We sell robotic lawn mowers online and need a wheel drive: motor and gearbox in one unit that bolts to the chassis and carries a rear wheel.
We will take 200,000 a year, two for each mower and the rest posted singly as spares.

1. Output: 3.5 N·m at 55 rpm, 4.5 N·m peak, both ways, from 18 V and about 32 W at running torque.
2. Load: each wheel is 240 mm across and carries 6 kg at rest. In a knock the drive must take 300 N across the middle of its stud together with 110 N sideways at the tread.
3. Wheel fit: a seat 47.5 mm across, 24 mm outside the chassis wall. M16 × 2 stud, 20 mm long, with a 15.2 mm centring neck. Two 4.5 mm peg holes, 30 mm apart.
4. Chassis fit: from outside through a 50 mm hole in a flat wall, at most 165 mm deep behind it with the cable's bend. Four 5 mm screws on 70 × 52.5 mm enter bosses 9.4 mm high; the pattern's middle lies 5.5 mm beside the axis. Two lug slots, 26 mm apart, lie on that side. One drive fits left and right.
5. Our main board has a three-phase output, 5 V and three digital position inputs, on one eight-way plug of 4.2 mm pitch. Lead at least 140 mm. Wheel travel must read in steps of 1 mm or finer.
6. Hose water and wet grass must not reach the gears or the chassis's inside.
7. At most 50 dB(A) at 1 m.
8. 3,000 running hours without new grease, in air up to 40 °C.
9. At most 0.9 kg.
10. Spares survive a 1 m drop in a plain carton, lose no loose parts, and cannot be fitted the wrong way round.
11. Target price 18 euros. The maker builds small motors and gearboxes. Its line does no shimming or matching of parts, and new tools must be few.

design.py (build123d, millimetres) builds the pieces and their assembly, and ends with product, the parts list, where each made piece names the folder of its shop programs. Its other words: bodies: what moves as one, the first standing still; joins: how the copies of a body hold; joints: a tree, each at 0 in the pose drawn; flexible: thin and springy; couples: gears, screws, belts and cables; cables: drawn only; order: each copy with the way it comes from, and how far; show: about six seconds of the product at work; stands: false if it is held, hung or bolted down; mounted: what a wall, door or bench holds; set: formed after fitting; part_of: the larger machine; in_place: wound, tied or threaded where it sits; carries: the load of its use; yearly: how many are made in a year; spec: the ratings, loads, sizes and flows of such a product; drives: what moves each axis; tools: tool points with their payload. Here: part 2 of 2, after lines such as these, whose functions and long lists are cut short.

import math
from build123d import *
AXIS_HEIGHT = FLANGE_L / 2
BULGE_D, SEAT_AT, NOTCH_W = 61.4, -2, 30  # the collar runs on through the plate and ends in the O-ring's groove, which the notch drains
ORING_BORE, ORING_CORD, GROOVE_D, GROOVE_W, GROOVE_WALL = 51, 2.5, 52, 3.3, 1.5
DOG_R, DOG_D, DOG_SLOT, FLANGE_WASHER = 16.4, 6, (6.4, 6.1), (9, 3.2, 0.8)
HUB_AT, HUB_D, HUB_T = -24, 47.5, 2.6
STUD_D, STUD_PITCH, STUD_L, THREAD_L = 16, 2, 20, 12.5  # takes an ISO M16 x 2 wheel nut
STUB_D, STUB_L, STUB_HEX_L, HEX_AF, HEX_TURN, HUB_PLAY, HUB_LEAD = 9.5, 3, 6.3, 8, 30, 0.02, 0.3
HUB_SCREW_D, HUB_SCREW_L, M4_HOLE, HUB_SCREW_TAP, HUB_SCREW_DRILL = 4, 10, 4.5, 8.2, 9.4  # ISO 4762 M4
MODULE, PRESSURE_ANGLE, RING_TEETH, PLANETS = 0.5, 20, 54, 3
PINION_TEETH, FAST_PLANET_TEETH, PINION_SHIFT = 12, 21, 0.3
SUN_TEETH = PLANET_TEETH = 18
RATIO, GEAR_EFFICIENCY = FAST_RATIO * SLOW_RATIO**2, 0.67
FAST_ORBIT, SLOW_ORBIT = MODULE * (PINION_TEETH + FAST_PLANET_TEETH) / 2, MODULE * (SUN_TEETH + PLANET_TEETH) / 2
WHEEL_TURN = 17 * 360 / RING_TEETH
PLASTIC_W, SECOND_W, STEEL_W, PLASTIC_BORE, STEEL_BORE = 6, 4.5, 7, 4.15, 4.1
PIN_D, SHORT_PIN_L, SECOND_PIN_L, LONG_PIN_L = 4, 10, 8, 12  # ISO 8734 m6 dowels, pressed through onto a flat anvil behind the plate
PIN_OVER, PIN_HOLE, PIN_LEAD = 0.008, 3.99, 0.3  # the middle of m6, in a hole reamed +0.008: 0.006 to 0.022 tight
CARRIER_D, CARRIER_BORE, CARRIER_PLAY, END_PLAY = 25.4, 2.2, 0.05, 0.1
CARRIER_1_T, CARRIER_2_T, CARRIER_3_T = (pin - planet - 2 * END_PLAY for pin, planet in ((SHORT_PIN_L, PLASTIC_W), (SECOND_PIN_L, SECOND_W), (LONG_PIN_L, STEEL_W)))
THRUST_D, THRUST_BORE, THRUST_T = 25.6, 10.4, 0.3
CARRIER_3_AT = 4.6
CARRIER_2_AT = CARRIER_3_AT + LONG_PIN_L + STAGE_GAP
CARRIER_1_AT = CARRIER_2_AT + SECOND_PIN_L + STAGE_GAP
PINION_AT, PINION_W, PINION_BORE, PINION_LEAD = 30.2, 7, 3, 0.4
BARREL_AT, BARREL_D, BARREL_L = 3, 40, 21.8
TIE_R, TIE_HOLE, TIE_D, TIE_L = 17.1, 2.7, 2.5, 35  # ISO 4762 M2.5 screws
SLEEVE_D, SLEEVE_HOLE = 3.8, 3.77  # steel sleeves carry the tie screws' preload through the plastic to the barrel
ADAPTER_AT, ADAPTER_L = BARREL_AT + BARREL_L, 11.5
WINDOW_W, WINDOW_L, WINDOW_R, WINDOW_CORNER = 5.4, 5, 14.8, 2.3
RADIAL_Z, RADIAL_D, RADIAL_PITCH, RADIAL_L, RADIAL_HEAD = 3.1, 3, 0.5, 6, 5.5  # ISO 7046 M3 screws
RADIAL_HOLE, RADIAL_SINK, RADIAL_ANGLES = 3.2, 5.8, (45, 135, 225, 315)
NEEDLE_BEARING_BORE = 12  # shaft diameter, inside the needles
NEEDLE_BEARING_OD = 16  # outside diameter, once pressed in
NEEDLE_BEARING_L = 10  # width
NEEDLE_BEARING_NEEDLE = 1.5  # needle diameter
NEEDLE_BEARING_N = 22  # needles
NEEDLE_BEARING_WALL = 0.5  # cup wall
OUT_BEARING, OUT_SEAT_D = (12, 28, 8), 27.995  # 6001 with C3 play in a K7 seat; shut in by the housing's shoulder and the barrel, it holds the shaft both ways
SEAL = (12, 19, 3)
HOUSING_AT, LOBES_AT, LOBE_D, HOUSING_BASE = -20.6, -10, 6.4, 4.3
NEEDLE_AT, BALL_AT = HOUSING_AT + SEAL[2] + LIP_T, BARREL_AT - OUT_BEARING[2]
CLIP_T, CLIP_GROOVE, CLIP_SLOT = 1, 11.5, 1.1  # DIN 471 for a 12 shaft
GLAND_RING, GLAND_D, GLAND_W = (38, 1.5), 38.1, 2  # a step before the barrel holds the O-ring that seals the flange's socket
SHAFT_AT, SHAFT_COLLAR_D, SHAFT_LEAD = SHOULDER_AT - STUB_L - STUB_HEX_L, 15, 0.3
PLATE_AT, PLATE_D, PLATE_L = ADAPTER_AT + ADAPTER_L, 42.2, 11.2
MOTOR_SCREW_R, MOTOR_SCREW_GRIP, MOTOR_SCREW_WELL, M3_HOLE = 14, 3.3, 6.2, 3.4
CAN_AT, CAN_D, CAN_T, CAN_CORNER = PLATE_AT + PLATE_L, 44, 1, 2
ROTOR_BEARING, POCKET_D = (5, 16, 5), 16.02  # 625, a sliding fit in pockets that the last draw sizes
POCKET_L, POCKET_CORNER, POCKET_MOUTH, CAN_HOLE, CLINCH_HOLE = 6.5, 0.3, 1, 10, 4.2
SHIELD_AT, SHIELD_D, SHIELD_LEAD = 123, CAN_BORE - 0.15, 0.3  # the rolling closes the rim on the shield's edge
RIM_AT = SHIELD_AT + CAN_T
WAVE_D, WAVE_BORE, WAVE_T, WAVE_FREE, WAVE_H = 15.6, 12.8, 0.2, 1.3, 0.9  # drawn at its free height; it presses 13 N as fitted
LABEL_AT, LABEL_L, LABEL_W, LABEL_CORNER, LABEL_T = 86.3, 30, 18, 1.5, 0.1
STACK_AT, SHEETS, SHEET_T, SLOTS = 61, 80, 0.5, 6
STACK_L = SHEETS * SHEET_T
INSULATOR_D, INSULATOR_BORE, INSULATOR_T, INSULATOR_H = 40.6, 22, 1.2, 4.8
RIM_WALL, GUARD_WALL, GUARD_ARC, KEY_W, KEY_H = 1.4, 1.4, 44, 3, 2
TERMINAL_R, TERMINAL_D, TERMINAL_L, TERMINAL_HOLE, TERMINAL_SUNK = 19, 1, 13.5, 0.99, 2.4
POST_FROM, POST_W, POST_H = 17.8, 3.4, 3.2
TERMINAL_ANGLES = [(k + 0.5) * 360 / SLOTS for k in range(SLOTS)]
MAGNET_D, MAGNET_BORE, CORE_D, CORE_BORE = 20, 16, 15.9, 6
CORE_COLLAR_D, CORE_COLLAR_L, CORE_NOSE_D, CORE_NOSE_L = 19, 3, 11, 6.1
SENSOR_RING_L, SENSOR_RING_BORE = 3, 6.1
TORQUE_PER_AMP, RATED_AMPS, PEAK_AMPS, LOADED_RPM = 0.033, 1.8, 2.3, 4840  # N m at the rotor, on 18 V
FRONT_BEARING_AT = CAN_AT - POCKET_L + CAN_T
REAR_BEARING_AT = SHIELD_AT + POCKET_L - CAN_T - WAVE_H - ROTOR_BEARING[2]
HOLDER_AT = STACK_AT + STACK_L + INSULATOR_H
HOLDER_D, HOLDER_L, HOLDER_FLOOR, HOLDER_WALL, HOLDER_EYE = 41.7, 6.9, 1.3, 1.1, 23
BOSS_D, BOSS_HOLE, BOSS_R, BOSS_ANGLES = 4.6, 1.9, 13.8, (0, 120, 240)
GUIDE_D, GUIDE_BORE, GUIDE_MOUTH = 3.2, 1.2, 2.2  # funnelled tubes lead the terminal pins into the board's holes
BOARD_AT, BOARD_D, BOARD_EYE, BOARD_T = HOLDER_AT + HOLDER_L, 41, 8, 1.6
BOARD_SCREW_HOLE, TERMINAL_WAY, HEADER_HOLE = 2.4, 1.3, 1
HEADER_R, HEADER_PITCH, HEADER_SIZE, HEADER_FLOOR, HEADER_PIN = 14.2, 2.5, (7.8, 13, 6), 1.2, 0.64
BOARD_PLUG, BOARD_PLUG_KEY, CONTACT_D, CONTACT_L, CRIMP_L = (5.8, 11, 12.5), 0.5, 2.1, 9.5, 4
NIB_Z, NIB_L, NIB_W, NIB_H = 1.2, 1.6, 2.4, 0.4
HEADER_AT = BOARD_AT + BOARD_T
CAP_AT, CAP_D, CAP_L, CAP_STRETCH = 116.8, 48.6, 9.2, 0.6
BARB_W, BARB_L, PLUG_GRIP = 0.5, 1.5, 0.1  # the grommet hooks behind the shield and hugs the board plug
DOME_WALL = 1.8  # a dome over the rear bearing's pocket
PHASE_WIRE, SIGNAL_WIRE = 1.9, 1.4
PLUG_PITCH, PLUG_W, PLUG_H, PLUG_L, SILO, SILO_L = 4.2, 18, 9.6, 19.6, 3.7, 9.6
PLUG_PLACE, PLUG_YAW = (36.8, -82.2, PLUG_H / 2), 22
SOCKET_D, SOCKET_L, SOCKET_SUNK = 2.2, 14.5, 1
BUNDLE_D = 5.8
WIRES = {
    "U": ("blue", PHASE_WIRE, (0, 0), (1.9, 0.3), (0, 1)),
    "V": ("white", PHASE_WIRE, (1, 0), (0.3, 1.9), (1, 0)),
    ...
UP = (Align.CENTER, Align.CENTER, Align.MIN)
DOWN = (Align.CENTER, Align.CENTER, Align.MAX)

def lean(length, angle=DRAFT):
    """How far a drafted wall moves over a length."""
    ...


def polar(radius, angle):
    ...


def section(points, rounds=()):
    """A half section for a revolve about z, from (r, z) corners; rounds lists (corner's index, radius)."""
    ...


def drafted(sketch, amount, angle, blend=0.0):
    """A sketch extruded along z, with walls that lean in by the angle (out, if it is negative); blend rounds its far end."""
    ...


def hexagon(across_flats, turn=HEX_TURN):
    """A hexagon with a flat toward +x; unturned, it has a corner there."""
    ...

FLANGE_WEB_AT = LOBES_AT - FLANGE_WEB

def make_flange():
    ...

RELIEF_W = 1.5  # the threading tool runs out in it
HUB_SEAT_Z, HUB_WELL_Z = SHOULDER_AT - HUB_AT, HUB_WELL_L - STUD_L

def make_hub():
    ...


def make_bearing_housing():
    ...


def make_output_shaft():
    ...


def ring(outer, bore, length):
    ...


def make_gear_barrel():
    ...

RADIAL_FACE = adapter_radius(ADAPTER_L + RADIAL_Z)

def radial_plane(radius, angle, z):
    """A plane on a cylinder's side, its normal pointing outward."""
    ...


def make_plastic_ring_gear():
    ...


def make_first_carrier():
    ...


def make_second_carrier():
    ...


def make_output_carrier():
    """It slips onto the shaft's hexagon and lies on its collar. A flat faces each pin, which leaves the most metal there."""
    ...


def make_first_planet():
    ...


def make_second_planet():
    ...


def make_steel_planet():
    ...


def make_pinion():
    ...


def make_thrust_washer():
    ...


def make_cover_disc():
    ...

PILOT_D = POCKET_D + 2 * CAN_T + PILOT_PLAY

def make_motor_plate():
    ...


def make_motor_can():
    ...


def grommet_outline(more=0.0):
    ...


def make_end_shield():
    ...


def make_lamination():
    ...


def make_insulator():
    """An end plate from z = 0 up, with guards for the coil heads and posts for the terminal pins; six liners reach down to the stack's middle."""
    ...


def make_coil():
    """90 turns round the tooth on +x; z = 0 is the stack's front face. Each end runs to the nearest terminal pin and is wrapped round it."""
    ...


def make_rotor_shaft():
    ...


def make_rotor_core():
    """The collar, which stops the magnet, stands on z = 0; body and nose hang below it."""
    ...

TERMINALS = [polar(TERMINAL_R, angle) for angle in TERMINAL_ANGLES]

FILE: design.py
def make_board_holder():
    outer, slope = HOLDER_D / 2, lean(HOLDER_L, 0.55)
    wall = [
        (HOLDER_EYE / 2, 0), (outer, 0), (outer - slope, HOLDER_L), (outer - HOLDER_WALL, HOLDER_L),
        (outer - HOLDER_WALL - slope, HOLDER_FLOOR), (HOLDER_EYE / 2, HOLDER_FLOOR),
    ]
    bosses = [polar(BOSS_R, angle) for angle in BOSS_ANGLES]
    with BuildPart() as holder:
        revolve(section(wall, [(4, 0.5)]), Axis.Z)
        with Locations(*bosses):
            Cone(BOSS_D / 2 + lean(HOLDER_L), BOSS_D / 2, HOLDER_L, align=UP)
            Cone(BOSS_HOLE / 2 - slope, BOSS_HOLE / 2, HOLDER_L, align=UP, mode=Mode.SUBTRACT)
        with Locations(*TERMINALS):
            Cone(GUIDE_D / 2 + slope, GUIDE_D / 2, HOLDER_L, align=UP)
            Cone(GUIDE_BORE / 2 + slope, GUIDE_BORE / 2, HOLDER_L, align=UP, mode=Mode.SUBTRACT)
            Cone(GUIDE_MOUTH / 2, GUIDE_BORE / 2, HOLDER_FLOOR, align=UP, mode=Mode.SUBTRACT)
        with BuildSketch(mode=Mode.PRIVATE) as keys:  # keys in the insulator's rim set the sensors' timing
            with PolarLocations((INSULATOR_D - RIM_WALL) / 2, SLOTS):
                Rectangle(RIM_WALL, KEY_W - 0.1)
        add(drafted(keys.sketch, -KEY_H, 2))
    return holder.part


def header_way(column, row):
    """Where a contact of the header lies, seen from the rear."""
    return (row - 0.5) * HEADER_PITCH - HEADER_R, (1.5 - column) * HEADER_PITCH


HEADER_WAYS = [header_way(*wire[2]) for wire in WIRES.values()]


def make_hall_board():
    """The sensors' side, z = BOARD_T, faces the rotor."""
    with BuildPart() as board:
        with BuildSketch():
            Circle(BOARD_D / 2)
            Circle(BOARD_EYE / 2, mode=Mode.SUBTRACT)
            with Locations(*[polar(BOSS_R, angle) for angle in BOSS_ANGLES]):
                Circle(BOARD_SCREW_HOLE / 2, mode=Mode.SUBTRACT)
            with Locations(*TERMINALS):
                Circle(TERMINAL_WAY / 2, mode=Mode.SUBTRACT)
            with Locations(*HEADER_WAYS):
                Circle(HEADER_HOLE / 2, mode=Mode.SUBTRACT)
        extrude(amount=BOARD_T)
    return board.part


CAP_BORE = CAN_D - CAP_STRETCH
CAP_DEEP, GROMMET_L = RIM_AT - CAP_AT, 2 * CAN_T


def board_plug_outline(more=0.0):
    """The board plug's section; two bevelled corners key it."""
    with BuildSketch() as outline:
        with Locations((-HEADER_R, 0)):
            Rectangle(BOARD_PLUG[0] + 2 * more, BOARD_PLUG[1] + 2 * more)
        chamfer(outline.vertices().group_by(Axis.X)[-1], BOARD_PLUG_KEY)
    return outline.sketch


def make_rear_cap():
    dome, top = PILOT_D / 2 + 0.2, SHIELD_AT + POCKET_L + 0.2 - CAP_AT
    corners = [
        (CAN_D / 2 + 0.2, 0), (CAP_D / 2, 0), (CAP_D / 2 - lean(CAP_L), CAP_L), (dome + DOME_WALL, CAP_L), (dome + DOME_WALL - 0.1, top + DOME_WALL),
        (0, top + DOME_WALL), (0, top), (dome, top), (dome + 0.1, CAP_DEEP), (CAP_BORE / 2, CAP_DEEP), (CAP_BORE / 2, 1.2),
    ]
    with BuildPart() as cap:
        revolve(section(corners, [(2, 1.2), (4, 2), (7, 0.5), (8, 0.5), (9, 0.5)]), Axis.Z)
        with BuildSketch(Plane.XY.offset(CAP_DEEP)):  # a grommet through the end shield
            add(grommet_outline())
        extrude(amount=-GROMMET_L)
        with BuildSketch(Plane.XY.offset(CAP_DEEP - GROMMET_L), mode=Mode.PRIVATE) as barb:
            add(grommet_outline(BARB_W))
        add(drafted(barb.sketch, -BARB_L, 20))
        extrude(board_plug_outline(-PLUG_GRIP), CAP_L, mode=Mode.SUBTRACT)
    return cap.part


# ---------------------------------------------------------------- bought parts


def bearing_rings(bore, outer, width):
    """Inner and outer ring of a deep-groove ball bearing; balls and seals count with the outer one."""
    split, track, ball = bore + 0.32 * (outer - bore), (bore + outer) / 4, 0.14 * (outer - bore)
    with BuildPart() as inner_ring:
        add(ring(split, bore, width))
        chamfer(inner_ring.edges().filter_by(GeomType.CIRCLE).group_by(SortBy.RADIUS)[0], 0.3)
        with Locations((0, 0, width / 2)):  # raceway
            Torus(track, ball + 0.02, mode=Mode.SUBTRACT)
    with BuildPart() as outer_ring:
        add(ring(outer, split + 0.1, width))
        fillet(outer_ring.edges().filter_by(GeomType.CIRCLE).group_by(SortBy.RADIUS)[-1], 0.35)
        for z, align in ((0, UP), (width, DOWN)):
            with Locations((0, 0, z)):
                Cylinder(outer / 2 - 0.11 * (outer - bore), 0.3, align=align, mode=Mode.SUBTRACT)
        with Locations((0, 0, width / 2)):
            Torus(track, ball)
    return inner_ring.part, outer_ring.part


def make_needle_bearing_cup():
    with BuildPart() as cup:
        Cylinder(NEEDLE_BEARING_OD / 2, NEEDLE_BEARING_L)
        fillet(cup.edges().filter_by(GeomType.CIRCLE), 0.8 * NEEDLE_BEARING_WALL)  # drawn and rolled over
        Cylinder(NEEDLE_BEARING_OD / 2 - NEEDLE_BEARING_WALL, NEEDLE_BEARING_L - 2 * NEEDLE_BEARING_WALL, mode=Mode.SUBTRACT)
        Cylinder(NEEDLE_BEARING_BORE / 2 + 0.2 * NEEDLE_BEARING_NEEDLE, NEEDLE_BEARING_L, mode=Mode.SUBTRACT)  # the lips keep the cage in
    return Pos(0, 0, NEEDLE_BEARING_L / 2) * cup.part


def make_needle_bearing_needles():
    middle, room = (NEEDLE_BEARING_BORE + NEEDLE_BEARING_NEEDLE) / 2, NEEDLE_BEARING_L - 2 * NEEDLE_BEARING_WALL
    with BuildPart() as needles:
        Cylinder(middle + 0.25 * NEEDLE_BEARING_NEEDLE, room - 0.2)  # the cage
        Cylinder(middle - 0.2 * NEEDLE_BEARING_NEEDLE, room, mode=Mode.SUBTRACT)
        with PolarLocations(middle, NEEDLE_BEARING_N):
            Cylinder(NEEDLE_BEARING_NEEDLE / 2 - 0.01, room - 0.4 * NEEDLE_BEARING_NEEDLE - 0.6)
    return Pos(0, 0, NEEDLE_BEARING_L / 2) * needles.part


def make_lip_seal():
    r, h, w = SEAL[0] / 2, (SEAL[1] - SEAL[0]) / 2, SEAL[2]
    case = [(0.93, 0), (1, 0.1), (1, 0.9), (0.93, 1), (0.8, 1), (0.78, 0.95), (0.78, 0.3)]
    lip = [(0.42, 0.3), (0.36, 0.5), (0.45, 0.6), (0.45, 0.85), (0.25, 0.92), (0, 0.7), (0.18, 0.38), (0, 0.26), (0, 0.2), (0.22, 0)]
    with BuildPart() as seal:
        revolve(section([(r + a * h, b * w) for a, b in case] + [(r + a * w, b * w) for a, b in lip]), Axis.Z)
    return seal.part


def o_ring(bore, cord):
    with BuildPart() as seal:
        Torus((bore + cord) / 2, cord / 2)
    return seal.part


def make_circlip():
    inner, back, lug, wide, gap, hole = CLIP_GROOVE / 2, 1.8, 3.3, 3.4, 3.3, 1.7
    across = (gap + wide) / 2
    with BuildPart() as clip:
        with BuildSketch():
            with Locations((0, 0.2 * back)):
                Circle(inner + 0.8 * back)
            with Locations((-across, -0.6 * inner), (across, -0.6 * inner)):
                Rectangle(wide, inner + lug, align=(Align.CENTER, Align.MAX))
            Circle(inner + lug, mode=Mode.INTERSECT)
            Circle(inner, mode=Mode.SUBTRACT)
            Rectangle(gap, inner + 2 * lug, align=(Align.CENTER, Align.MAX), mode=Mode.SUBTRACT)
            down = math.sqrt((inner + lug - hole) ** 2 - across**2)
            with Locations((-across, -down), (across, -down)):
                Circle(hole / 2, mode=Mode.SUBTRACT)
        extrude(amount=CLIP_T)
    return clip.part


def make_wave_washer():
    wave = (WAVE_FREE - WAVE_T) / 2
    rims = [Edge.make_spline([(*polar(d / 2, a), wave + polar(wave, 3 * a)[0]) for a in range(0, 360, 10)], periodic=True) for d in (WAVE_BORE, WAVE_D)]
    with BuildPart() as washer:
        extrude(Face.make_surface_from_curves(*rims), amount=WAVE_T, dir=(0, 0, 1))
    return washer.part


def dowel(d, length):
    with BuildPart() as pin:
        Cylinder(d / 2, length, align=UP)
        chamfer(pin.edges().filter_by(GeomType.CIRCLE), 0.08 * d)
    return pin.part


def cross_recess(d):
    """The room of a cross recess for a screw of that diameter, from z = 0 down."""
    with BuildPart() as recess:
        with BuildSketch():
            for angle in (0, 90):
                Rectangle(1.2 * d, 0.24 * d, rotation=angle)
        extrude(amount=-0.55 * d)
        Cone(0.2 * d, 0.6 * d, 0.55 * d, align=DOWN, mode=Mode.INTERSECT)
    return recess.part


def pan_screw(d, length, head, height, point=0.12):
    corners = [(0, -length), (d / 2 - min(point, 0.4) * d, -length), (d / 2, point * d - length), (d / 2, 0), (head / 2, 0), (head / 2, height), (0, height)]
    recess = cross_recess(d)
    with BuildPart() as screw:
        revolve(section(corners, [(5, 0.55 * height)]), Axis.Z)
        with Locations((0, 0, height)):
            add(recess, mode=Mode.SUBTRACT)
    return screw.part


def make_radial_screw():
    r, cone = RADIAL_D / 2, (RADIAL_HEAD - RADIAL_D) / 2
    corners = [(0, -RADIAL_L), (r - 0.3, -RADIAL_L), (r, 0.3 - RADIAL_L), (r, -cone - 0.15), (RADIAL_HEAD / 2, -0.15), (RADIAL_HEAD / 2, 0), (0, 0)]
    recess = cross_recess(RADIAL_D)
    with BuildPart() as screw:
        revolve(section(corners), Axis.Z)
        add(recess, rotation=(0, 0, 45), mode=Mode.SUBTRACT)
    return screw.part


def cap_screw(d, length, head, key):
    with BuildPart() as screw:
        Cylinder(d / 2, length, align=DOWN)
        Cylinder(head / 2, d, align=UP)
        ends = screw.edges().filter_by(GeomType.CIRCLE).sort_by(Axis.Z)
        chamfer([ends[0], ends[-1]], 0.1 * d)
        with BuildSketch(Plane.XY.offset(d)):
            add(hexagon(key))
        extrude(amount=-0.55 * d, mode=Mode.SUBTRACT)
    return screw.part


def make_tie_sleeve():
    with BuildPart() as sleeve:
        add(ring(SLEEVE_D, TIE_HOLE, ADAPTER_L - WINDOW_L))
        chamfer(sleeve.faces().sort_by(Axis.Z)[0].outer_wire().edges(), 0.15)
    return sleeve.part


def make_terminal_pin():
    r = TERMINAL_D / 2
    with BuildPart() as pin:
        revolve(section([(0, 0), (r / 2, 0), (r, 0.4), (r, TERMINAL_L - 0.6), (r / 3, TERMINAL_L), (0, TERMINAL_L)]), Axis.Z)
    return pin.part


def make_board_header():
    """It stands on z = 0, at its place beside the axis."""
    with BuildPart() as header:
        with Locations((-HEADER_R, 0)):
            Box(*HEADER_SIZE, align=UP)
        with BuildSketch(Plane.XY.offset(HEADER_FLOOR)):
            add(board_plug_outline(0.05))
        extrude(amount=HEADER_SIZE[2], mode=Mode.SUBTRACT)
        chamfer(header.faces().sort_by(Axis.Z)[-1].inner_wires()[0].edges(), 0.4)
        with Locations((-HEADER_R - HEADER_SIZE[0] / 2, 0, HEADER_FLOOR + NIB_Z - 0.1)):  # window for the plug's nib
            Box(HEADER_SIZE[0] / 2, NIB_W + 0.4, NIB_L + 0.15, align=UP, mode=Mode.SUBTRACT)
        with Locations(*HEADER_WAYS):
            Box(HEADER_PIN, HEADER_PIN, HEADER_FLOOR, align=UP, mode=Mode.SUBTRACT)
    return header.part


def make_header_pin():
    with BuildPart() as pin:
        Box(HEADER_PIN, HEADER_PIN, BOARD_T + HEADER_SIZE[2], align=UP)
        chamfer([edge for end in pin.faces().filter_by(Axis.Z) for edge in end.edges()], 0.15)
    return pin.part


def make_board_plug():
    """The mating face lies on z = 0."""
    side, height = -HEADER_R - BOARD_PLUG[0] / 2, BOARD_PLUG[2]
    with BuildPart() as plug:
        extrude(board_plug_outline(), height)
        with BuildSketch(Plane.XZ):  # the nib that locks it
            Polygon((side, NIB_Z), (side, NIB_Z + NIB_L), (side - NIB_H, NIB_Z + NIB_L), (side - NIB_H, NIB_Z + NIB_L - 0.4), align=None)
        extrude(amount=NIB_W / 2, both=True)
        with Locations(*HEADER_WAYS):
            Box(HEADER_HOLE, HEADER_HOLE, height, align=UP, mode=Mode.SUBTRACT)
        with Locations((0, 0, SOCKET_SUNK)), Locations(*HEADER_WAYS):
            Box(CONTACT_D, CONTACT_D, height, align=UP, mode=Mode.SUBTRACT)
    return plug.part


def make_clinch_nut():
    with BuildPart() as nut:
        Cylinder(3.15, 1.5, align=UP)
        Cylinder(CLINCH_HOLE / 2, 0.9, align=DOWN)
        Hole(1.5)
    return nut.part


def make_label():
    with BuildPart() as label:
        add(ring(CAN_D + 2 * LABEL_T, CAN_D, LABEL_L))
        with BuildSketch(Plane.YZ):
            RectangleRounded(LABEL_W, LABEL_L, LABEL_CORNER, align=(Align.CENTER, Align.MIN))
        extrude(amount=CAN_D, mode=Mode.INTERSECT)
    return label.part


def plug_way(column, row):
    return (1.5 - column) * PLUG_PITCH, (row - 0.5) * PLUG_PITCH


def make_plug():
    """The mating face lies on z = 0, the wires leave toward +z and the latch is on +y."""
    ways = [plug_way(column, row) for column in range(4) for row in range(2)]
    top = PLUG_H / 2
    with BuildPart() as plug:
        with BuildSketch():
            for column in range(4):
                for row in range(2):
                    with BuildSketch(mode=Mode.PRIVATE) as silo:
                        Rectangle(SILO, SILO)
                        if (column in (1, 2)) == (row == 0):  # bevelled silos key the plug
                            chamfer(silo.vertices().group_by(Axis.Y)[0], 0.9)
                    with Locations(plug_way(column, row)):
                        add(silo.sketch)
        extrude(amount=SILO_L)
        with Locations((0, 0, SILO_L)):
            Box(PLUG_W, PLUG_H, PLUG_L - SILO_L, align=UP)
        with Locations((0, top / 2, PLUG_L)):  # finger ridges on both short sides
            Box(PLUG_W + 1.6, top, 1.2, align=DOWN)
        with BuildSketch(Plane.YZ):  # the latch rocks on a short post
            Polygon((top + 0.5, 5), (top + 1.7, 3.8), (top + 2.7, 3.8), (top + 2.7, 14), (top + 3.4, 16), (top + 3.4, 19), (top + 2.2, 19),
                    (top + 1.5, 13.5), (top, 13.5), (top, 12), (top + 1.5, 12), (top + 1.5, 6), (top + 0.5, 6), align=None)
        extrude(amount=1.7, both=True)
        with Locations((0, top + 2.8, 16)):  # thumb pad
            Box(6.4, 1.2, 3, align=UP)
        with Locations(*ways):
            Box(1.9, 1.9, PLUG_L, align=UP, mode=Mode.SUBTRACT)
        with Locations(*[(u, v, SOCKET_SUNK) for u, v in ways]):
            Box(SOCKET_D, SOCKET_D, PLUG_L, align=UP, mode=Mode.SUBTRACT)
    return plug.part


def crimp_socket(size, length, pin, reach):
    """A square contact that takes a pin from z = 0."""
    with BuildPart() as socket:
        Box(size, size, length, align=UP)
        Box(pin, pin, reach, align=UP, mode=Mode.SUBTRACT)
        with Locations((0, 0, length)):  # crimp barrel
            Cylinder(PHASE_WIRE / 2, CRIMP_L, align=DOWN, mode=Mode.SUBTRACT)
    return socket.part


def make_cable_tie():
    r, strap, width, head = BUNDLE_D / 2, 0.8, 2.5, (3.6, 4.2, 4.2)
    with BuildPart() as tie:
        with PolarLocations(r + 0.2 + head[0] / 2, 1, -32):
            Box(*head)
        fillet(tie.edges(), 0.6)
        Cylinder(r + strap, width)
        Hole(r)
    return tie.part


# ---------------------------------------------------------------- places

AXIS = Plane((0, 0, AXIS_HEIGHT), x_dir=(0, 1, 0), z_dir=(1, 0, 0)).location


def on_axis(station, turn=0.0, radius=0.0, spin=0.0, back=False):
    """A place along the axis, turned about it and moved out from it; back points the piece's z to the wheel."""
    return AXIS * Rot(0, 0, turn) * Pos(radius, 0, station) * Rot(0, 0, spin) * Rot(180 * back, 0, 0)


def point(place, u=0.0, v=0.0, w=0.0):
    return [round(c, 3) for c in (place * Pos(u, v, w)).position]


def across(at, way):
    """A place on the harness: z runs from the plug toward the motor, y is up."""
    return Plane(at, x_dir=Vector(0, 0, 1).cross(Vector(way)), z_dir=way).location


ORBIT_ANGLES = [k * 360 / PLANETS for k in range(PLANETS)]
PLANET_TURNS = [WHEEL_TURN + angle for angle in ORBIT_ANGLES]
PLANET_1_AT, PLANET_2_AT, PLANET_3_AT = (at + plate + END_PLAY for at, plate in ((CARRIER_1_AT, CARRIER_1_T), (CARRIER_2_AT, CARRIER_2_T), (CARRIER_3_AT, CARRIER_3_T)))
BOARD_PLUG_AT = HEADER_AT + HEADER_FLOOR
PLUG = across(PLUG_PLACE, (*polar(1, PLUG_YAW), 0))
TIE = across((130, -52, 24), (0.8, 0.35, 0.5))
# the bundle between plug and tie, and between tie and cap: place, way, and how far it has gathered into the tie's pattern
FAN = [((76.5, -55.5, 8), (0.85, 0.55, 0.1), 0.3), ((99, -48.5, 11.5), (1, -0.05, 0.25), 0.45), ((116, -53.5, 17), (0.95, -0.2, 0.4), 0.8)]
LOOP = [((144, -41, 34), (0.3, 0.85, 0.45), 1), ((144.5, -26, 40.5), (-0.4, 0.85, 0.25), 0.7)]

# how far a wire stands above the bundle at those five places
BOW = {"U": (2.5, 3.2, 1.8, 0, 0), "HALL_U": (1.5, 2.2, 0.8, -2.5, -2), "V": (0, 0, 0, 2, 4.5)}


def wire_run(net):
    """One wire from its socket in the plug to its contact in the board plug."""
    in_header, in_tie, in_plug = WIRES[net][2:]
    at_board, back = header_way(*in_header), BOARD_PLUG_AT + BOARD_PLUG[2]
    way = lambda place, sign=1: [round(sign * c, 3) for c in Plane(place).z_dir]
    blend = lambda loose, share: [share * a + (1 - share) * b for a, b in zip(in_tie, loose)]
    socket = plug_way(*in_plug)
    at_cap = (-at_board[0] - HEADER_R, at_board[1])
    stations = [(PLUG * Pos(0, 0, SOCKET_SUNK + SOCKET_L - CRIMP_L), socket), (PLUG * Pos(0, 0, PLUG_L + 1), socket)]
    free = [(Pos(0, 0, bow) * across(at, heading), blend(loose, share))
            for (at, heading, share), loose, bow in zip(FAN + LOOP, [socket] * len(FAN) + [at_cap] * len(LOOP), BOW.get(net, [0] * len(FAN + LOOP)))]
    stations += [*free[:len(FAN)], (TIE, in_tie), *free[len(FAN):]]
    run = [["frame", point(place, *offset), way(place)] for place, offset in stations]
    return run + [["frame", point(AXIS, *at_board, station), way(AXIS, -1)] for station in (back + 0.5, BOARD_PLUG_AT + SOCKET_SUNK + CONTACT_L - CRIMP_L)]


if __name__ == "__main__":
    out_inner, out_outer = bearing_rings(*OUT_BEARING)
    rotor_inner, rotor_outer = bearing_rings(*ROTOR_BEARING)
    short_pin, second_pin, long_pin = (dowel(PIN_D + PIN_OVER, length) for length in (SHORT_PIN_L, SECOND_PIN_L, LONG_PIN_L))
    first_planet, second_planet, steel_planet, thrust_washer = make_first_planet(), make_second_planet(), make_steel_planet(), make_thrust_washer()
    lamination, insulator, coil, header_pin = make_lamination(), make_insulator(), make_coil(), make_header_pin()
    socket, contact = crimp_socket(SOCKET_D, SOCKET_L, 1.5, SILO_L - 2), crimp_socket(CONTACT_D, CONTACT_L, HEADER_PIN, CONTACT_L / 2)
    flange_screw, motor_screw, board_screw = pan_screw(3, 8, 5.6, 2.4), pan_screw(3, 6, 5.6, 2.4), pan_screw(2.2, 8, 4.2, 1.8, point=0.8)
    tie_screw, radial_screw, clinch_nut = cap_screw(TIE_D, TIE_L, 4.5, 2), make_radial_screw(), make_clinch_nut()
    flange_washer, tie_sleeve, terminal_pin = ring(*FLANGE_WASHER), make_tie_sleeve(), make_terminal_pin()
    half_tooth = 180 / PLANET_TEETH
    assembly = Compound(children=[
        on_axis(0) * make_flange(),  # Flange-1
        on_axis(SEAT_AT + ORING_CORD / 2) * o_ring(ORING_BORE, ORING_CORD),  # Chassis O-ring-1
        *[on_axis(FLANGE_WEB_AT, 45 + 90 * k, DOG_R, back=True) * flange_washer for k in range(4)],  # Flange washer
        *[on_axis(FLANGE_WEB_AT - FLANGE_WASHER[2], 45 + 90 * k, DOG_R, back=True) * flange_screw for k in range(4)],  # Flange screw
        on_axis(HUB_AT, WHEEL_TURN) * make_hub(),  # Hub-1
        on_axis(HUB_AT + HUB_WELL_Z, back=True) * cap_screw(HUB_SCREW_D, HUB_SCREW_L, 7, 3),  # Hub screw-1
        on_axis(HOUSING_AT) * make_bearing_housing(),  # Bearing housing-1
        on_axis(BARREL_AT - GLAND_W / 2) * o_ring(*GLAND_RING),  # Housing O-ring-1
        on_axis(HOUSING_AT) * make_lip_seal(),  # Lip seal-1
        on_axis(NEEDLE_AT) * make_needle_bearing_cup(),  # Needle bearing cup-1
        on_axis(NEEDLE_AT) * make_needle_bearing_needles(),  # Needle bearing needles-1
        on_axis(BALL_AT) * out_outer,  # Output bearing outer ring-1
        on_axis(BALL_AT) * out_inner,  # Output bearing inner ring-1
        on_axis(BALL_AT - CLIP_T) * make_circlip(),  # Circlip-1
        on_axis(SHAFT_AT, WHEEL_TURN + HEX_TURN) * make_output_shaft(),  # Output shaft-1
        on_axis(CARRIER_3_AT, WHEEL_TURN) * make_output_carrier(),  # Output carrier-1
        on_axis(CARRIER_2_AT, WHEEL_TURN) * make_second_carrier(),  # Second carrier-1
        on_axis(CARRIER_1_AT, WHEEL_TURN) * make_first_carrier(),  # First carrier-1
        *[on_axis(CARRIER_3_AT, turn, SLOW_ORBIT) * long_pin for turn in PLANET_TURNS],  # Long pin
        *[on_axis(CARRIER_2_AT, turn, SLOW_ORBIT) * second_pin for turn in PLANET_TURNS],  # Second pin
        *[on_axis(CARRIER_1_AT, turn, FAST_ORBIT) * short_pin for turn in PLANET_TURNS],  # Short pin
        *[on_axis(PLANET_3_AT, turn, SLOW_ORBIT, half_tooth) * steel_planet for turn in PLANET_TURNS],  # Steel planet
        *[on_axis(PLANET_2_AT, turn, SLOW_ORBIT, half_tooth) * second_planet for turn in PLANET_TURNS],  # Second planet
        *[on_axis(PLANET_1_AT, turn, FAST_ORBIT) * first_planet for turn in PLANET_TURNS],  # First planet
        *[on_axis(at - THRUST_T) * thrust_washer for at in (CARRIER_2_AT, CARRIER_1_AT)],  # Thrust washer
        on_axis(PLATE_AT - THRUST_T) * make_cover_disc(),  # Cover disc-1
        on_axis(BARREL_AT) * make_gear_barrel(),  # Gear barrel-1
        on_axis(ADAPTER_AT) * make_plastic_ring_gear(),  # Plastic ring gear-1
        *[on_axis(ADAPTER_AT, 90 * k, TIE_R) * tie_sleeve for k in range(4)],  # Tie sleeve
        *[on_axis(PLATE_AT - WINDOW_L, 90 * k, TIE_R) * tie_screw for k in range(4)],  # Tie screw
        *[AXIS * radial_plane(RADIAL_FACE, angle, PLATE_AT + RADIAL_Z).location * radial_screw for angle in RADIAL_ANGLES],  # Radial screw
        on_axis(PLATE_AT) * make_motor_plate(),  # Motor plate-1
        *[on_axis(CAN_AT - MOTOR_SCREW_GRIP, 180 * k, MOTOR_SCREW_R, back=True) * motor_screw for k in range(2)],  # Motor screw
        on_axis(CAN_AT) * make_motor_can(),  # Motor can-1
        *[on_axis(CAN_AT + CAN_T, 180 * k, MOTOR_SCREW_R) * clinch_nut for k in range(2)],  # Clinch nut
        *[on_axis(STACK_AT + k * SHEET_T) * lamination for k in range(SHEETS)],  # Lamination
        on_axis(STACK_AT, back=True) * insulator,  # Insulator-1
        on_axis(STACK_AT + STACK_L) * insulator,  # Insulator-2
        *[on_axis(STACK_AT + STACK_L + POST_H - TERMINAL_SUNK, angle, TERMINAL_R) * terminal_pin for angle in TERMINAL_ANGLES],  # Terminal pin
        *[on_axis(STACK_AT, k * 360 / SLOTS) * coil for k in range(SLOTS)],  # Coil
        on_axis(PINION_AT) * make_rotor_shaft(),  # Rotor shaft-1
        on_axis(PINION_AT, WHEEL_TURN) * make_pinion(),  # Pinion-1
        on_axis(STACK_AT, back=True) * make_rotor_core(),  # Rotor core-1
        on_axis(STACK_AT) * ring(MAGNET_D, MAGNET_BORE, STACK_L),  # Rotor magnet-1
        on_axis(STACK_AT + STACK_L + CORE_NOSE_L) * ring(MAGNET_D, SENSOR_RING_BORE, SENSOR_RING_L),  # Sensor magnet-1
        *[on_axis(at) * rotor_outer for at in (FRONT_BEARING_AT, REAR_BEARING_AT)],  # Rotor bearing outer ring
        *[on_axis(at) * rotor_inner for at in (FRONT_BEARING_AT, REAR_BEARING_AT)],  # Rotor bearing inner ring
        on_axis(REAR_BEARING_AT + ROTOR_BEARING[2] - (WAVE_FREE - WAVE_H) / 2) * make_wave_washer(),  # Wave washer-1
        on_axis(HOLDER_AT) * make_board_holder(),  # Board holder-1
        on_axis(HEADER_AT, back=True) * make_hall_board(),  # Hall board-1
        *[on_axis(HEADER_AT, angle, BOSS_R) * board_screw for angle in BOSS_ANGLES],  # Board screw
        on_axis(HEADER_AT) * make_board_header(),  # Board header-1
        *[on_axis(BOARD_AT - 1) * Pos(*way) * header_pin for way in HEADER_WAYS],  # Header pin
        on_axis(BOARD_PLUG_AT) * make_board_plug(),  # Board plug-1
        *[on_axis(BOARD_PLUG_AT + SOCKET_SUNK) * Pos(*way) * contact for way in HEADER_WAYS],  # Board socket
        on_axis(SHIELD_AT, back=True) * make_end_shield(),  # End shield-1
        on_axis(CAP_AT) * make_rear_cap(),  # Rear cap-1
        on_axis(LABEL_AT, 180) * make_label(),  # Label-1
        PLUG * make_plug(),  # Plug-1
        *[PLUG * Pos(*plug_way(*wire[4]), SOCKET_SUNK) * socket for wire in WIRES.values()],  # Socket
        TIE * make_cable_tie(),  # Cable tie-1
    ])


# ---------------------------------------------------------------- product


def copies(name, count):
    return [f"{name}-{k}" for k in range(1, count + 1)]


def put(names, side, travel):
    """One step along the axis: side -1 comes from the wheel's end, +1 from the motor's."""
    return {"put": [names] if isinstance(names, str) else names, "from": [side, 0, 0], "travel": travel}


def bearing(name, k):
    return [f"{name} bearing outer ring-{k}", f"{name} bearing inner ring-{k}"]


def hinge(name, on, turn=0.0, radius=0.0, station=0.0, moves=None):
    return {"name": name, "type": "hinge", "on": on, "moves": moves or name, "at": point(on_axis(station, turn, radius)), "axis": [1, 0, 0]}


# planets, the body and joint of their carrier, their middle, orbit and teeth, ring gear, and the sun's joint, copy and teeth
STAGES = [
    ("Steel planet", "output", "wheel", PLANET_3_AT + STEEL_W / 2, SLOW_ORBIT, PLANET_TEETH, "Gear barrel-1", "second carrier", "Second carrier-1", SUN_TEETH),
    ("Second planet", "second carrier", "second carrier", PLANET_2_AT + SECOND_W / 2, SLOW_ORBIT, PLANET_TEETH, "Gear barrel-1", "first carrier", "First carrier-1", SUN_TEETH),
    ("First planet", "first carrier", "first carrier", PLANET_1_AT + PLASTIC_W / 2, FAST_ORBIT, FAST_PLANET_TEETH, "Plastic ring gear-1", "rotor", "Pinion-1", PINION_TEETH),
]
planet_bodies, planet_joints, gear_couples = {}, [], []
for planet, carrier_body, carrier_joint, planet_at, orbit, planet_teeth, ring_gear, sun_joint, sun, sun_teeth in STAGES:
    for k, angle in enumerate(PLANET_TURNS, 1):
        joint = f"{planet.lower()} {k}"
        planet_bodies[joint] = [f"{planet}-{k}"]
        planet_joints.append(hinge(joint, carrier_body, angle, orbit, planet_at))
        gear_couples.append({"follows": joint, "drive": carrier_joint, "ratio": -RING_TEETH / planet_teeth, "between": [f"{planet}-{k}", ring_gear], "planet": True})
    gear_couples.append({"follows": sun_joint, "drive": carrier_joint, "ratio": 1 + RING_TEETH / sun_teeth, "between": [sun, f"{planet}-1"], "planet": True})

sheets = copies("Lamination", SHEETS)
pins = {"Output": copies("Long pin", PLANETS), "Second": copies("Second pin", PLANETS), "First": copies("Short pin", PLANETS)}
terminals, header_pins, board_sockets = copies("Terminal pin", SLOTS), copies("Header pin", len(WIRES)), copies("Board socket", len(WIRES))
rated_torque, peak_torque = (round(TORQUE_PER_AMP * amps * RATIO * GEAR_EFFICIENCY, 1) for amps in (RATED_AMPS, PEAK_AMPS))
ZINC, CAST, SINTERED = "zinc steel", "cast aluminium", "grey sintered steel"

HEADER_UNIT = "shrouded pin header 2 x 4, 2.5 pitch, straight, keyed, 3 A"

product = {
    "name": "Robotic mower wheel drive",
    "yearly": 200000,
    "part_of": "robotic lawn mower",
    "stands": False,
    "mounted": ["Flange-1"],
    "pieces": {
        "Flange": {"folder": "flange", "material": "PA6-GF30", "finish": "#5a5552 plastic"},
        "Hub": {"folder": "hub", "material": "aluminium A380", "finish": CAST,
                "threads": [{"male": True, "d": STUD_D, "pitch": STUD_PITCH, "from": [0, 0, -STUD_L], "to": [0, 0, THREAD_L - RELIEF_W - STUD_L]}]},
        "Bearing housing": {"folder": "bearing_housing", "material": "aluminium A380", "finish": CAST},
        "Output shaft": {"folder": "output_shaft", "material": "case-hardening steel 16MnCr5", "finish": ZINC},
        "Output carrier": {"folder": "output_carrier", "material": "sintered steel", "finish": SINTERED},
        "Second carrier": {"folder": "second_carrier", "material": "sintered steel", "finish": SINTERED},
        "First carrier": {"folder": "first_carrier", "material": "sintered steel", "finish": SINTERED},
        "Steel planet": {"folder": "steel_planet", "material": "sintered steel", "finish": SINTERED},
        "Second planet": {"folder": "second_planet", "material": "sintered steel", "finish": SINTERED},
        "First planet": {"folder": "first_planet", "material": "acetal (POM)", "finish": "white plastic"},
        "Thrust washer": {"folder": "thrust_washer", "material": "spring steel", "finish": "bright steel"},
        "Cover disc": {"folder": "cover_disc", "material": "spring steel", "finish": "bright steel"},
        "Gear barrel": {"folder": "gear_barrel", "material": "sintered steel", "finish": "#7d7770 steel"},
        "Plastic ring gear": {"folder": "plastic_ring_gear", "material": "PA6-GF30", "finish": "#4c4a49 plastic"},
        "Motor plate": {"folder": "motor_plate", "material": "aluminium A380", "finish": CAST},
        "Pinion": {"folder": "pinion", "material": "case-hardening steel 16MnCr5", "finish": "steel"},
        "Motor can": {"folder": "motor_can", "material": "steel DC01", "finish": ZINC, "set": True},
        "End shield": {"folder": "end_shield", "material": "steel DC01", "finish": ZINC},
        "Lamination": {"folder": "lamination", "material": "electrical steel M400-50A", "finish": "grey steel"},
        "Insulator": {"folder": "insulator", "material": "PA6", "finish": "natural white plastic"},
        "Rotor shaft": {"folder": "rotor_shaft", "material": "steel C45", "finish": "ground steel"},
        "Rotor core": {"folder": "rotor_core", "material": "sintered steel", "finish": SINTERED},
        "Board holder": {"folder": "board_holder", "material": "PBT-GF30", "finish": "black plastic"},
        "Hall board": {"folder": "hall_board", "material": "FR4", "finish": "green"},
        "Rear cap": {"folder": "rear_cap", "material": "rubber EPDM", "finish": "black rubber"},
        "Coil": {"bought": "enamelled copper wire 0.315, 90 turns, motor winding 18 V 2.3 A", "material": "copper", "finish": "copper", "grams": 7},
        "Terminal pin": {"bought": "round terminal pin 1 x 13.5 with a barbed foot, tinned brass, 5 A", "material": "brass", "finish": "tin", "grams": 0.09},
        "Rotor magnet": {"bought": "bonded neodymium ring magnet 20 x 16 x 40, four poles", "material": "bonded neodymium", "finish": "dark grey", "grams": 27},
        "Sensor magnet": {"bought": "bonded neodymium ring magnet 20 x 6.1 x 3, four poles on its face", "material": "bonded neodymium", "finish": "dark grey", "grams": 5},
        "Needle bearing cup": {"bought": "drawn cup needle bearing HK1210, 12 x 16 x 10", "material": "case-hardened sheet steel", "finish": "bright steel", "grams": 2.53},
        "Needle bearing needles": {"bought": "drawn cup needle bearing HK1210, 12 x 16 x 10", "material": "bearing steel 100Cr6 needles in a steel cage", "finish": "bright steel", "grams": 2.07},
        "Output bearing outer ring": {"bought": "ball bearing 6001-2RS C3, 12 x 28 x 8", "material": "bearing steel", "finish": "ground steel", "grams": 15},
        "Output bearing inner ring": {"bought": "ball bearing 6001-2RS C3, 12 x 28 x 8", "material": "bearing steel", "finish": "ground steel", "grams": 6},
        "Rotor bearing outer ring": {"bought": "ball bearing 625-2RS, 5 x 16 x 5", "material": "bearing steel", "finish": "ground steel", "grams": 3.7},
        "Rotor bearing inner ring": {"bought": "ball bearing 625-2RS, 5 x 16 x 5", "material": "bearing steel", "finish": "ground steel", "grams": 1.3},
        "Lip seal": {"bought": "rotary shaft seal 12 x 19 x 3, with dust lip, nbr", "material": "rubber", "finish": "black rubber", "grams": 1.3},
        "Chassis O-ring": {"bought": "ORING 51x2.5"},
        "Housing O-ring": {"bought": "ORING 38x1.5"},
        "Circlip": {"bought": "shaft circlip DIN 471 12 x 1, groove 11.5 x 1.1", "material": "spring steel", "finish": "blackened spring steel", "grams": 0.5, "flexible": True},
        "Wave washer": {"bought": "wave spring washer for bearing 625, 15.6 x 12.8 x 0.2, free height 1.3, 13 N at 0.9", "material": "spring steel", "finish": "bright steel", "grams": 0.1, "flexible": True},
        "Long pin": {"bought": "hardened dowel pin 4 m6 x 12, steel, ISO 8734", "material": "hardened steel, 60 HRC", "finish": "ground steel", "grams": 1.2},
        "Second pin": {"bought": "hardened dowel pin 4 m6 x 8, steel, ISO 8734", "material": "hardened steel, 60 HRC", "finish": "ground steel", "grams": 0.8},
        "Short pin": {"bought": "hardened dowel pin 4 m6 x 10, steel, ISO 8734", "material": "hardened steel, 60 HRC", "finish": "ground steel", "grams": 1},
        "Tie sleeve": {"bought": "knurled compression limiter for M2.5, 3.8 x 2.7 x 6.5, zinc steel", "material": "steel", "finish": ZINC, "grams": 0.29},
        "Flange washer": {"bought": "large washer ISO7093 M3, 9 x 0.8, zinc steel, captive on its screw", "material": "steel", "finish": ZINC, "grams": 0.35},
        # The five kinds of machine screw are set with threadlocker, which no join lists
        "Hub screw": {"bought": "ISO4762 M4x10", "finish": ZINC},
        "Flange screw": {"bought": "ISO7045 M3x8"},
        "Motor screw": {"bought": "ISO7045 M3x6"},
        "Tie screw": {"bought": "ISO4762 M2.5x35", "finish": ZINC},
        "Radial screw": {"bought": "countersunk screw ISO 7046 M3 x 6, cross recess", "material": "steel", "finish": ZINC, "grams": 0.35,
                         "threads": [{"male": True, "d": RADIAL_D, "pitch": RADIAL_PITCH, "from": [0, 0, -1.5], "to": [0, 0, -RADIAL_L]}]},
        "Board screw": {"bought": "TAPPING 2.2x8"},
        "Clinch nut": {"bought": "CLINCH M3"},
        "Label": {"bought": "self-adhesive polyester label 30 x 18, blank", "material": "PET", "finish": "white plastic", "grams": 0.1},
        "Board header": {"bought": HEADER_UNIT, "material": "PA66", "finish": "white plastic", "grams": 0.5},
        "Header pin": {"bought": HEADER_UNIT, "material": "brass", "finish": "tin", "grams": 0.03},
        "Board plug": {"bought": "crimp housing 2 x 4, 2.5 pitch, keyed and locking, 3 A", "material": "PA66", "finish": "white plastic", "grams": 0.5},
        "Board socket": {"bought": "crimp socket contact for a 0.64 pin, 3 A", "material": "phosphor bronze", "finish": "tin", "grams": 0.08},
        "Plug": {"bought": "Mini-Fit receptacle housing, 2 x 4, 4.2 pitch, 9 A", "material": "PA66", "finish": "white plastic", "grams": 2},
        "Socket": {"bought": "Mini-Fit crimp socket contact, 9 A", "material": "brass", "finish": "tin", "grams": 0.15},
        "Cable tie": {"bought": "cable tie 2.5 x 100, nylon, 80 N", "material": "pa66", "finish": "natural white nylon", "grams": 0.3, "flexible": True},
    },
    "bodies": {
        "frame": ["Flange-1"],
        "output": ["Hub-1", "Hub screw-1", "Output shaft-1", "Output carrier-1", "Circlip-1", "Output bearing inner ring-1", *pins["Output"]],
        "needle cage": ["Needle bearing needles-1"],
        # a thrust washer is loose and captive; it counts with the carrier that it lies on
        "second carrier": ["Second carrier-1", "Thrust washer-1", *pins["Second"]],
        "first carrier": ["First carrier-1", "Thrust washer-2", *pins["First"]],
        "rotor": ["Rotor shaft-1", "Pinion-1", "Rotor core-1", "Rotor magnet-1", "Sensor magnet-1", *copies("Rotor bearing inner ring", 2)],
        **planet_bodies,
    },
    "joins": [
        ["Chassis O-ring-1", "Flange-1", "press"],  # stretched over the inner wall of its groove
        ["Housing O-ring-1", "Bearing housing-1", "press"],
        ["Lip seal-1", "Bearing housing-1", "press"],
        ["Needle bearing cup-1", "Bearing housing-1", "press"],
        ["Output bearing outer ring-1", "Bearing housing-1", "press"],
        ["Output bearing inner ring-1", "Output shaft-1", "press"],
        *[[name, "Plastic ring gear-1", "press"] for name in copies("Tie sleeve", 4)],
        *[[pin, f"{stage} carrier-1", "press"] for stage in pins for pin in pins[stage]],
        *[[name, "Rotor shaft-1", "press"] for name in ("Pinion-1", "Rotor core-1", *copies("Rotor bearing inner ring", 2))],
        ["Rotor magnet-1", "Rotor core-1", "glue"],
        ["Sensor magnet-1", "Rotor core-1", "glue"],  # both rings are magnetised in one fixture once glued, this one 15 degrees ahead, as a delta winding asks
        *[[name, "Motor can-1", "press"] for name in copies("Clinch nut", 2)],  # clinched: the sheet flows into the nut's knurl and groove
        *[[a, b, "glue"] for a, b in zip(sheets, sheets[1:])],  # bonding varnish, baked in the stack
        *[[name, "Motor can-1", "glue"] for name in sheets],  # retaining compound, which also carries the heat out
        *[[name, insulator_copy, "tie"] for name in copies("Coil", SLOTS) for insulator_copy in copies("Insulator", 2)],
        *[[name, "Insulator-2", "press"] for name in terminals],
        *[[name, terminals[k - side], "solder"] for k, name in enumerate(copies("Coil", SLOTS)) for side in (0, 1)],
        *[[name, "Hall board-1", "solder"] for name in terminals + header_pins],
        ["Board plug-1", "Board header-1", "snap"],
        ["Board holder-1", "Insulator-2", "glue"],
        ["Motor can-1", "End shield-1", "stake"],
        ["Rear cap-1", "Motor can-1", "press"],
        ["Rear cap-1", "End shield-1", "snap"],
        ["Label-1", "Motor can-1", "glue"],
        *[[name, "Plug-1", "press"] for name in copies("Socket", len(WIRES))],  # each socket latches in its cavity by two lances
        *[[name, "Board plug-1", "press"] for name in board_sockets],
    ],
    "joints": [
        hinge("wheel", "frame", station=BALL_AT, moves="output"),
        hinge("needle cage", "frame", station=NEEDLE_AT + NEEDLE_BEARING_L / 2),
        hinge("second carrier", "frame", station=CARRIER_2_AT),
        hinge("first carrier", "frame", station=CARRIER_1_AT),
        hinge("rotor", "frame", station=STACK_AT + STACK_L / 2),
        *planet_joints,
    ],
    "couples": gear_couples,
    # 3.5 N m at 55 rpm, and 4.5 N m at the current limit
    "drives": [{"joint": "wheel", "by": ["Coil-1", "Rotor magnet-1"], "rated": rated_torque, "peak": peak_torque, "speed": 6 * LOADED_RPM / RATIO}],
    "tools": [{"on": "Hub-1", "at": point(AXIS, w=HUB_AT), "payload_kg": 6}],
    "carries": [{"on": ["Hub-1"], "newtons": 300, "way": [0, 0, 1]}],
    # Rails, both from the mower's main board through the plug:
    #   18 V, 1.8 A rated, 2.3 A peak: three-phase bridge > U blue, V white, W yellow (0.5 mm2) > board plug and header (3 A) > Hall board > two opposite terminal pins a phase
    #     > the six coils in delta, two in parallel a side
    #   5 V, 18 mA: red and black (0.25 mm2) > board plug and header > three Hall switches > violet, grey and green > the controller's inputs
    # Fuse, current limit and stop button are the mower's; the button switches that bridge off. There is no brake: the bridge shorts the phases.
    "cables": [{"d": d, "finish": f"{colour} plastic", "through": wire_run(net)} for net, (colour, d, *_) in WIRES.items()],
    "order": [
        {"put": ["Bearing housing-1"]},
        put(["Needle bearing cup-1", "Needle bearing needles-1"], 1, 25),
        {"group": "output", "steps": [{"put": ["Output shaft-1"]}, put(bearing("Output", 1), -1, 38), put("Circlip-1", -1, 30)]},
        put("@output", 1, 40),
        put("Lip seal-1", -1, 18),
        put("Housing O-ring-1", 1, 18),
        put("Gear barrel-1", 1, 20),
        {"group": "flange", "steps": [{"put": ["Flange-1"]}, put("Chassis O-ring-1", 1, 12)]},
        put("@flange", -1, 42),
        *[{"group": f"flange screw {k}", "steps": [{"put": [f"Flange screw-{k}"]}, put(f"Flange washer-{k}", 1, 10)]} for k in range(1, 5)],
        *[put(f"@flange screw {k}", -1, 28) for k in range(1, 5)],
        put("Hub-1", -1, 22),
        put("Hub screw-1", -1, 24),
        {"group": "output carrier", "steps": [{"put": ["Output carrier-1"]}, put(pins["Output"], 1, 8)]},
        put("@output carrier", 1, 25),
        put(copies("Steel planet", PLANETS), 1, 25),
        put("Thrust washer-1", 1, 15),
        {"group": "second carrier", "steps": [{"put": ["Second carrier-1"]}, put(pins["Second"], 1, 8)]},
        put("@second carrier", 1, 25),
        put(copies("Second planet", PLANETS), 1, 12),
        put("Thrust washer-2", 1, 8),
        {"group": "ring gear", "steps": [{"put": ["Plastic ring gear-1"]}, put(copies("Tie sleeve", 4), 1, 20)]},
        put("@ring gear", 1, 8),
        put(copies("Tie screw", 4), 1, 48),
        {"group": "first carrier", "steps": [{"put": ["First carrier-1"]}, put(pins["First"], 1, 8)]},
        put("@first carrier", 1, 28),
        put(copies("First planet", PLANETS), 1, 18),
        put("Cover disc-1", 1, 12),
        {"group": "stator", "steps": [
            {"put": sheets[:1]},
            *[put(name, 1, 5) for name in sheets[1:]],
            put("Insulator-1", -1, 25),
            put("Insulator-2", 1, 25),
            put(terminals, 1, 8),
            *[{"put": [name], "in_place": "wound"} for name in copies("Coil", SLOTS)],
            put("Board holder-1", 1, 15),
            {"group": "board", "steps": [{"put": ["Hall board-1"]}, put(["Board header-1", *header_pins], 1, 5)]},
            put("@board", 1, 8),  # its six joints are soldered here, in the open, and the stator is tested
            put(copies("Board screw", len(BOSS_ANGLES)), 1, 18),
        ]},
        {"group": "rotor", "steps": [
            {"put": ["Rotor shaft-1"]},
            put("Rotor core-1", 1, 72),
            put("Rotor magnet-1", 1, 72),
            put("Sensor magnet-1", 1, 25),
            put(bearing("Rotor", 1), -1, 22),
            put("Pinion-1", -1, 10),  # pressed on while the shaft's far end can still be backed
        ]},
        {"group": "motor", "steps": [
            {"put": ["Motor can-1"]},
            put(copies("Clinch nut", 2), 1, 80),
            put("@rotor", 1, 100),
            put("@stator", 1, 78),  # along a guide rod that holds the rotor shaft in the middle
            put(bearing("Rotor", 2), 1, 10),
            put("Wave washer-1", 1, 5),
            put("End shield-1", 1, 15),
            put("Rear cap-1", 1, 18),
            put("Motor plate-1", -1, 22),
            put(copies("Motor screw", 2), -1, 22),
            {"put": ["Label-1"], "from": [0, -1, 0], "travel": 10},
        ]},
        put("@motor", 1, 18),
        *[{"put": [f"Radial screw-{k}"], "from": [0, *polar(1, angle)], "travel": 10} for k, angle in enumerate(RADIAL_ANGLES, 1)],
        {"group": "plug", "steps": [{"put": ["Plug-1"]}, {"put": copies("Socket", len(WIRES)), "from": [*polar(1, PLUG_YAW), 0], "travel": 22}]},
        {"put": ["@plug"], "from": [0, -1, 0], "travel": 20},
        {"group": "board plug", "steps": [{"put": ["Board plug-1"]}, put(board_sockets, 1, 14)]},
        put("@board plug", 1, 20),  # the harness is crimped and tested apart, with a plug at each end
        {"put": ["Cable tie-1"], "in_place": "tied"},
    ],
    "show": [
        {"move": {"wheel": 720}, "seconds": 2.5, "steady": True},
        {"move": {"wheel": 450}, "seconds": 1.5},
        {"move": {"wheel": 1080}, "seconds": 2, "steady": True},
    ],
    "spec": {
        "grams": 750,
        "volts": 18,
        "watts": 32,
        "mates": [["Hub-1", "M16"]],
        "loads": [{"joint": "wheel", "newton_metres": peak_torque}, {"on": "Hub-1", "newtons": 110, "way": [1, 0, 0]}],
    },
}
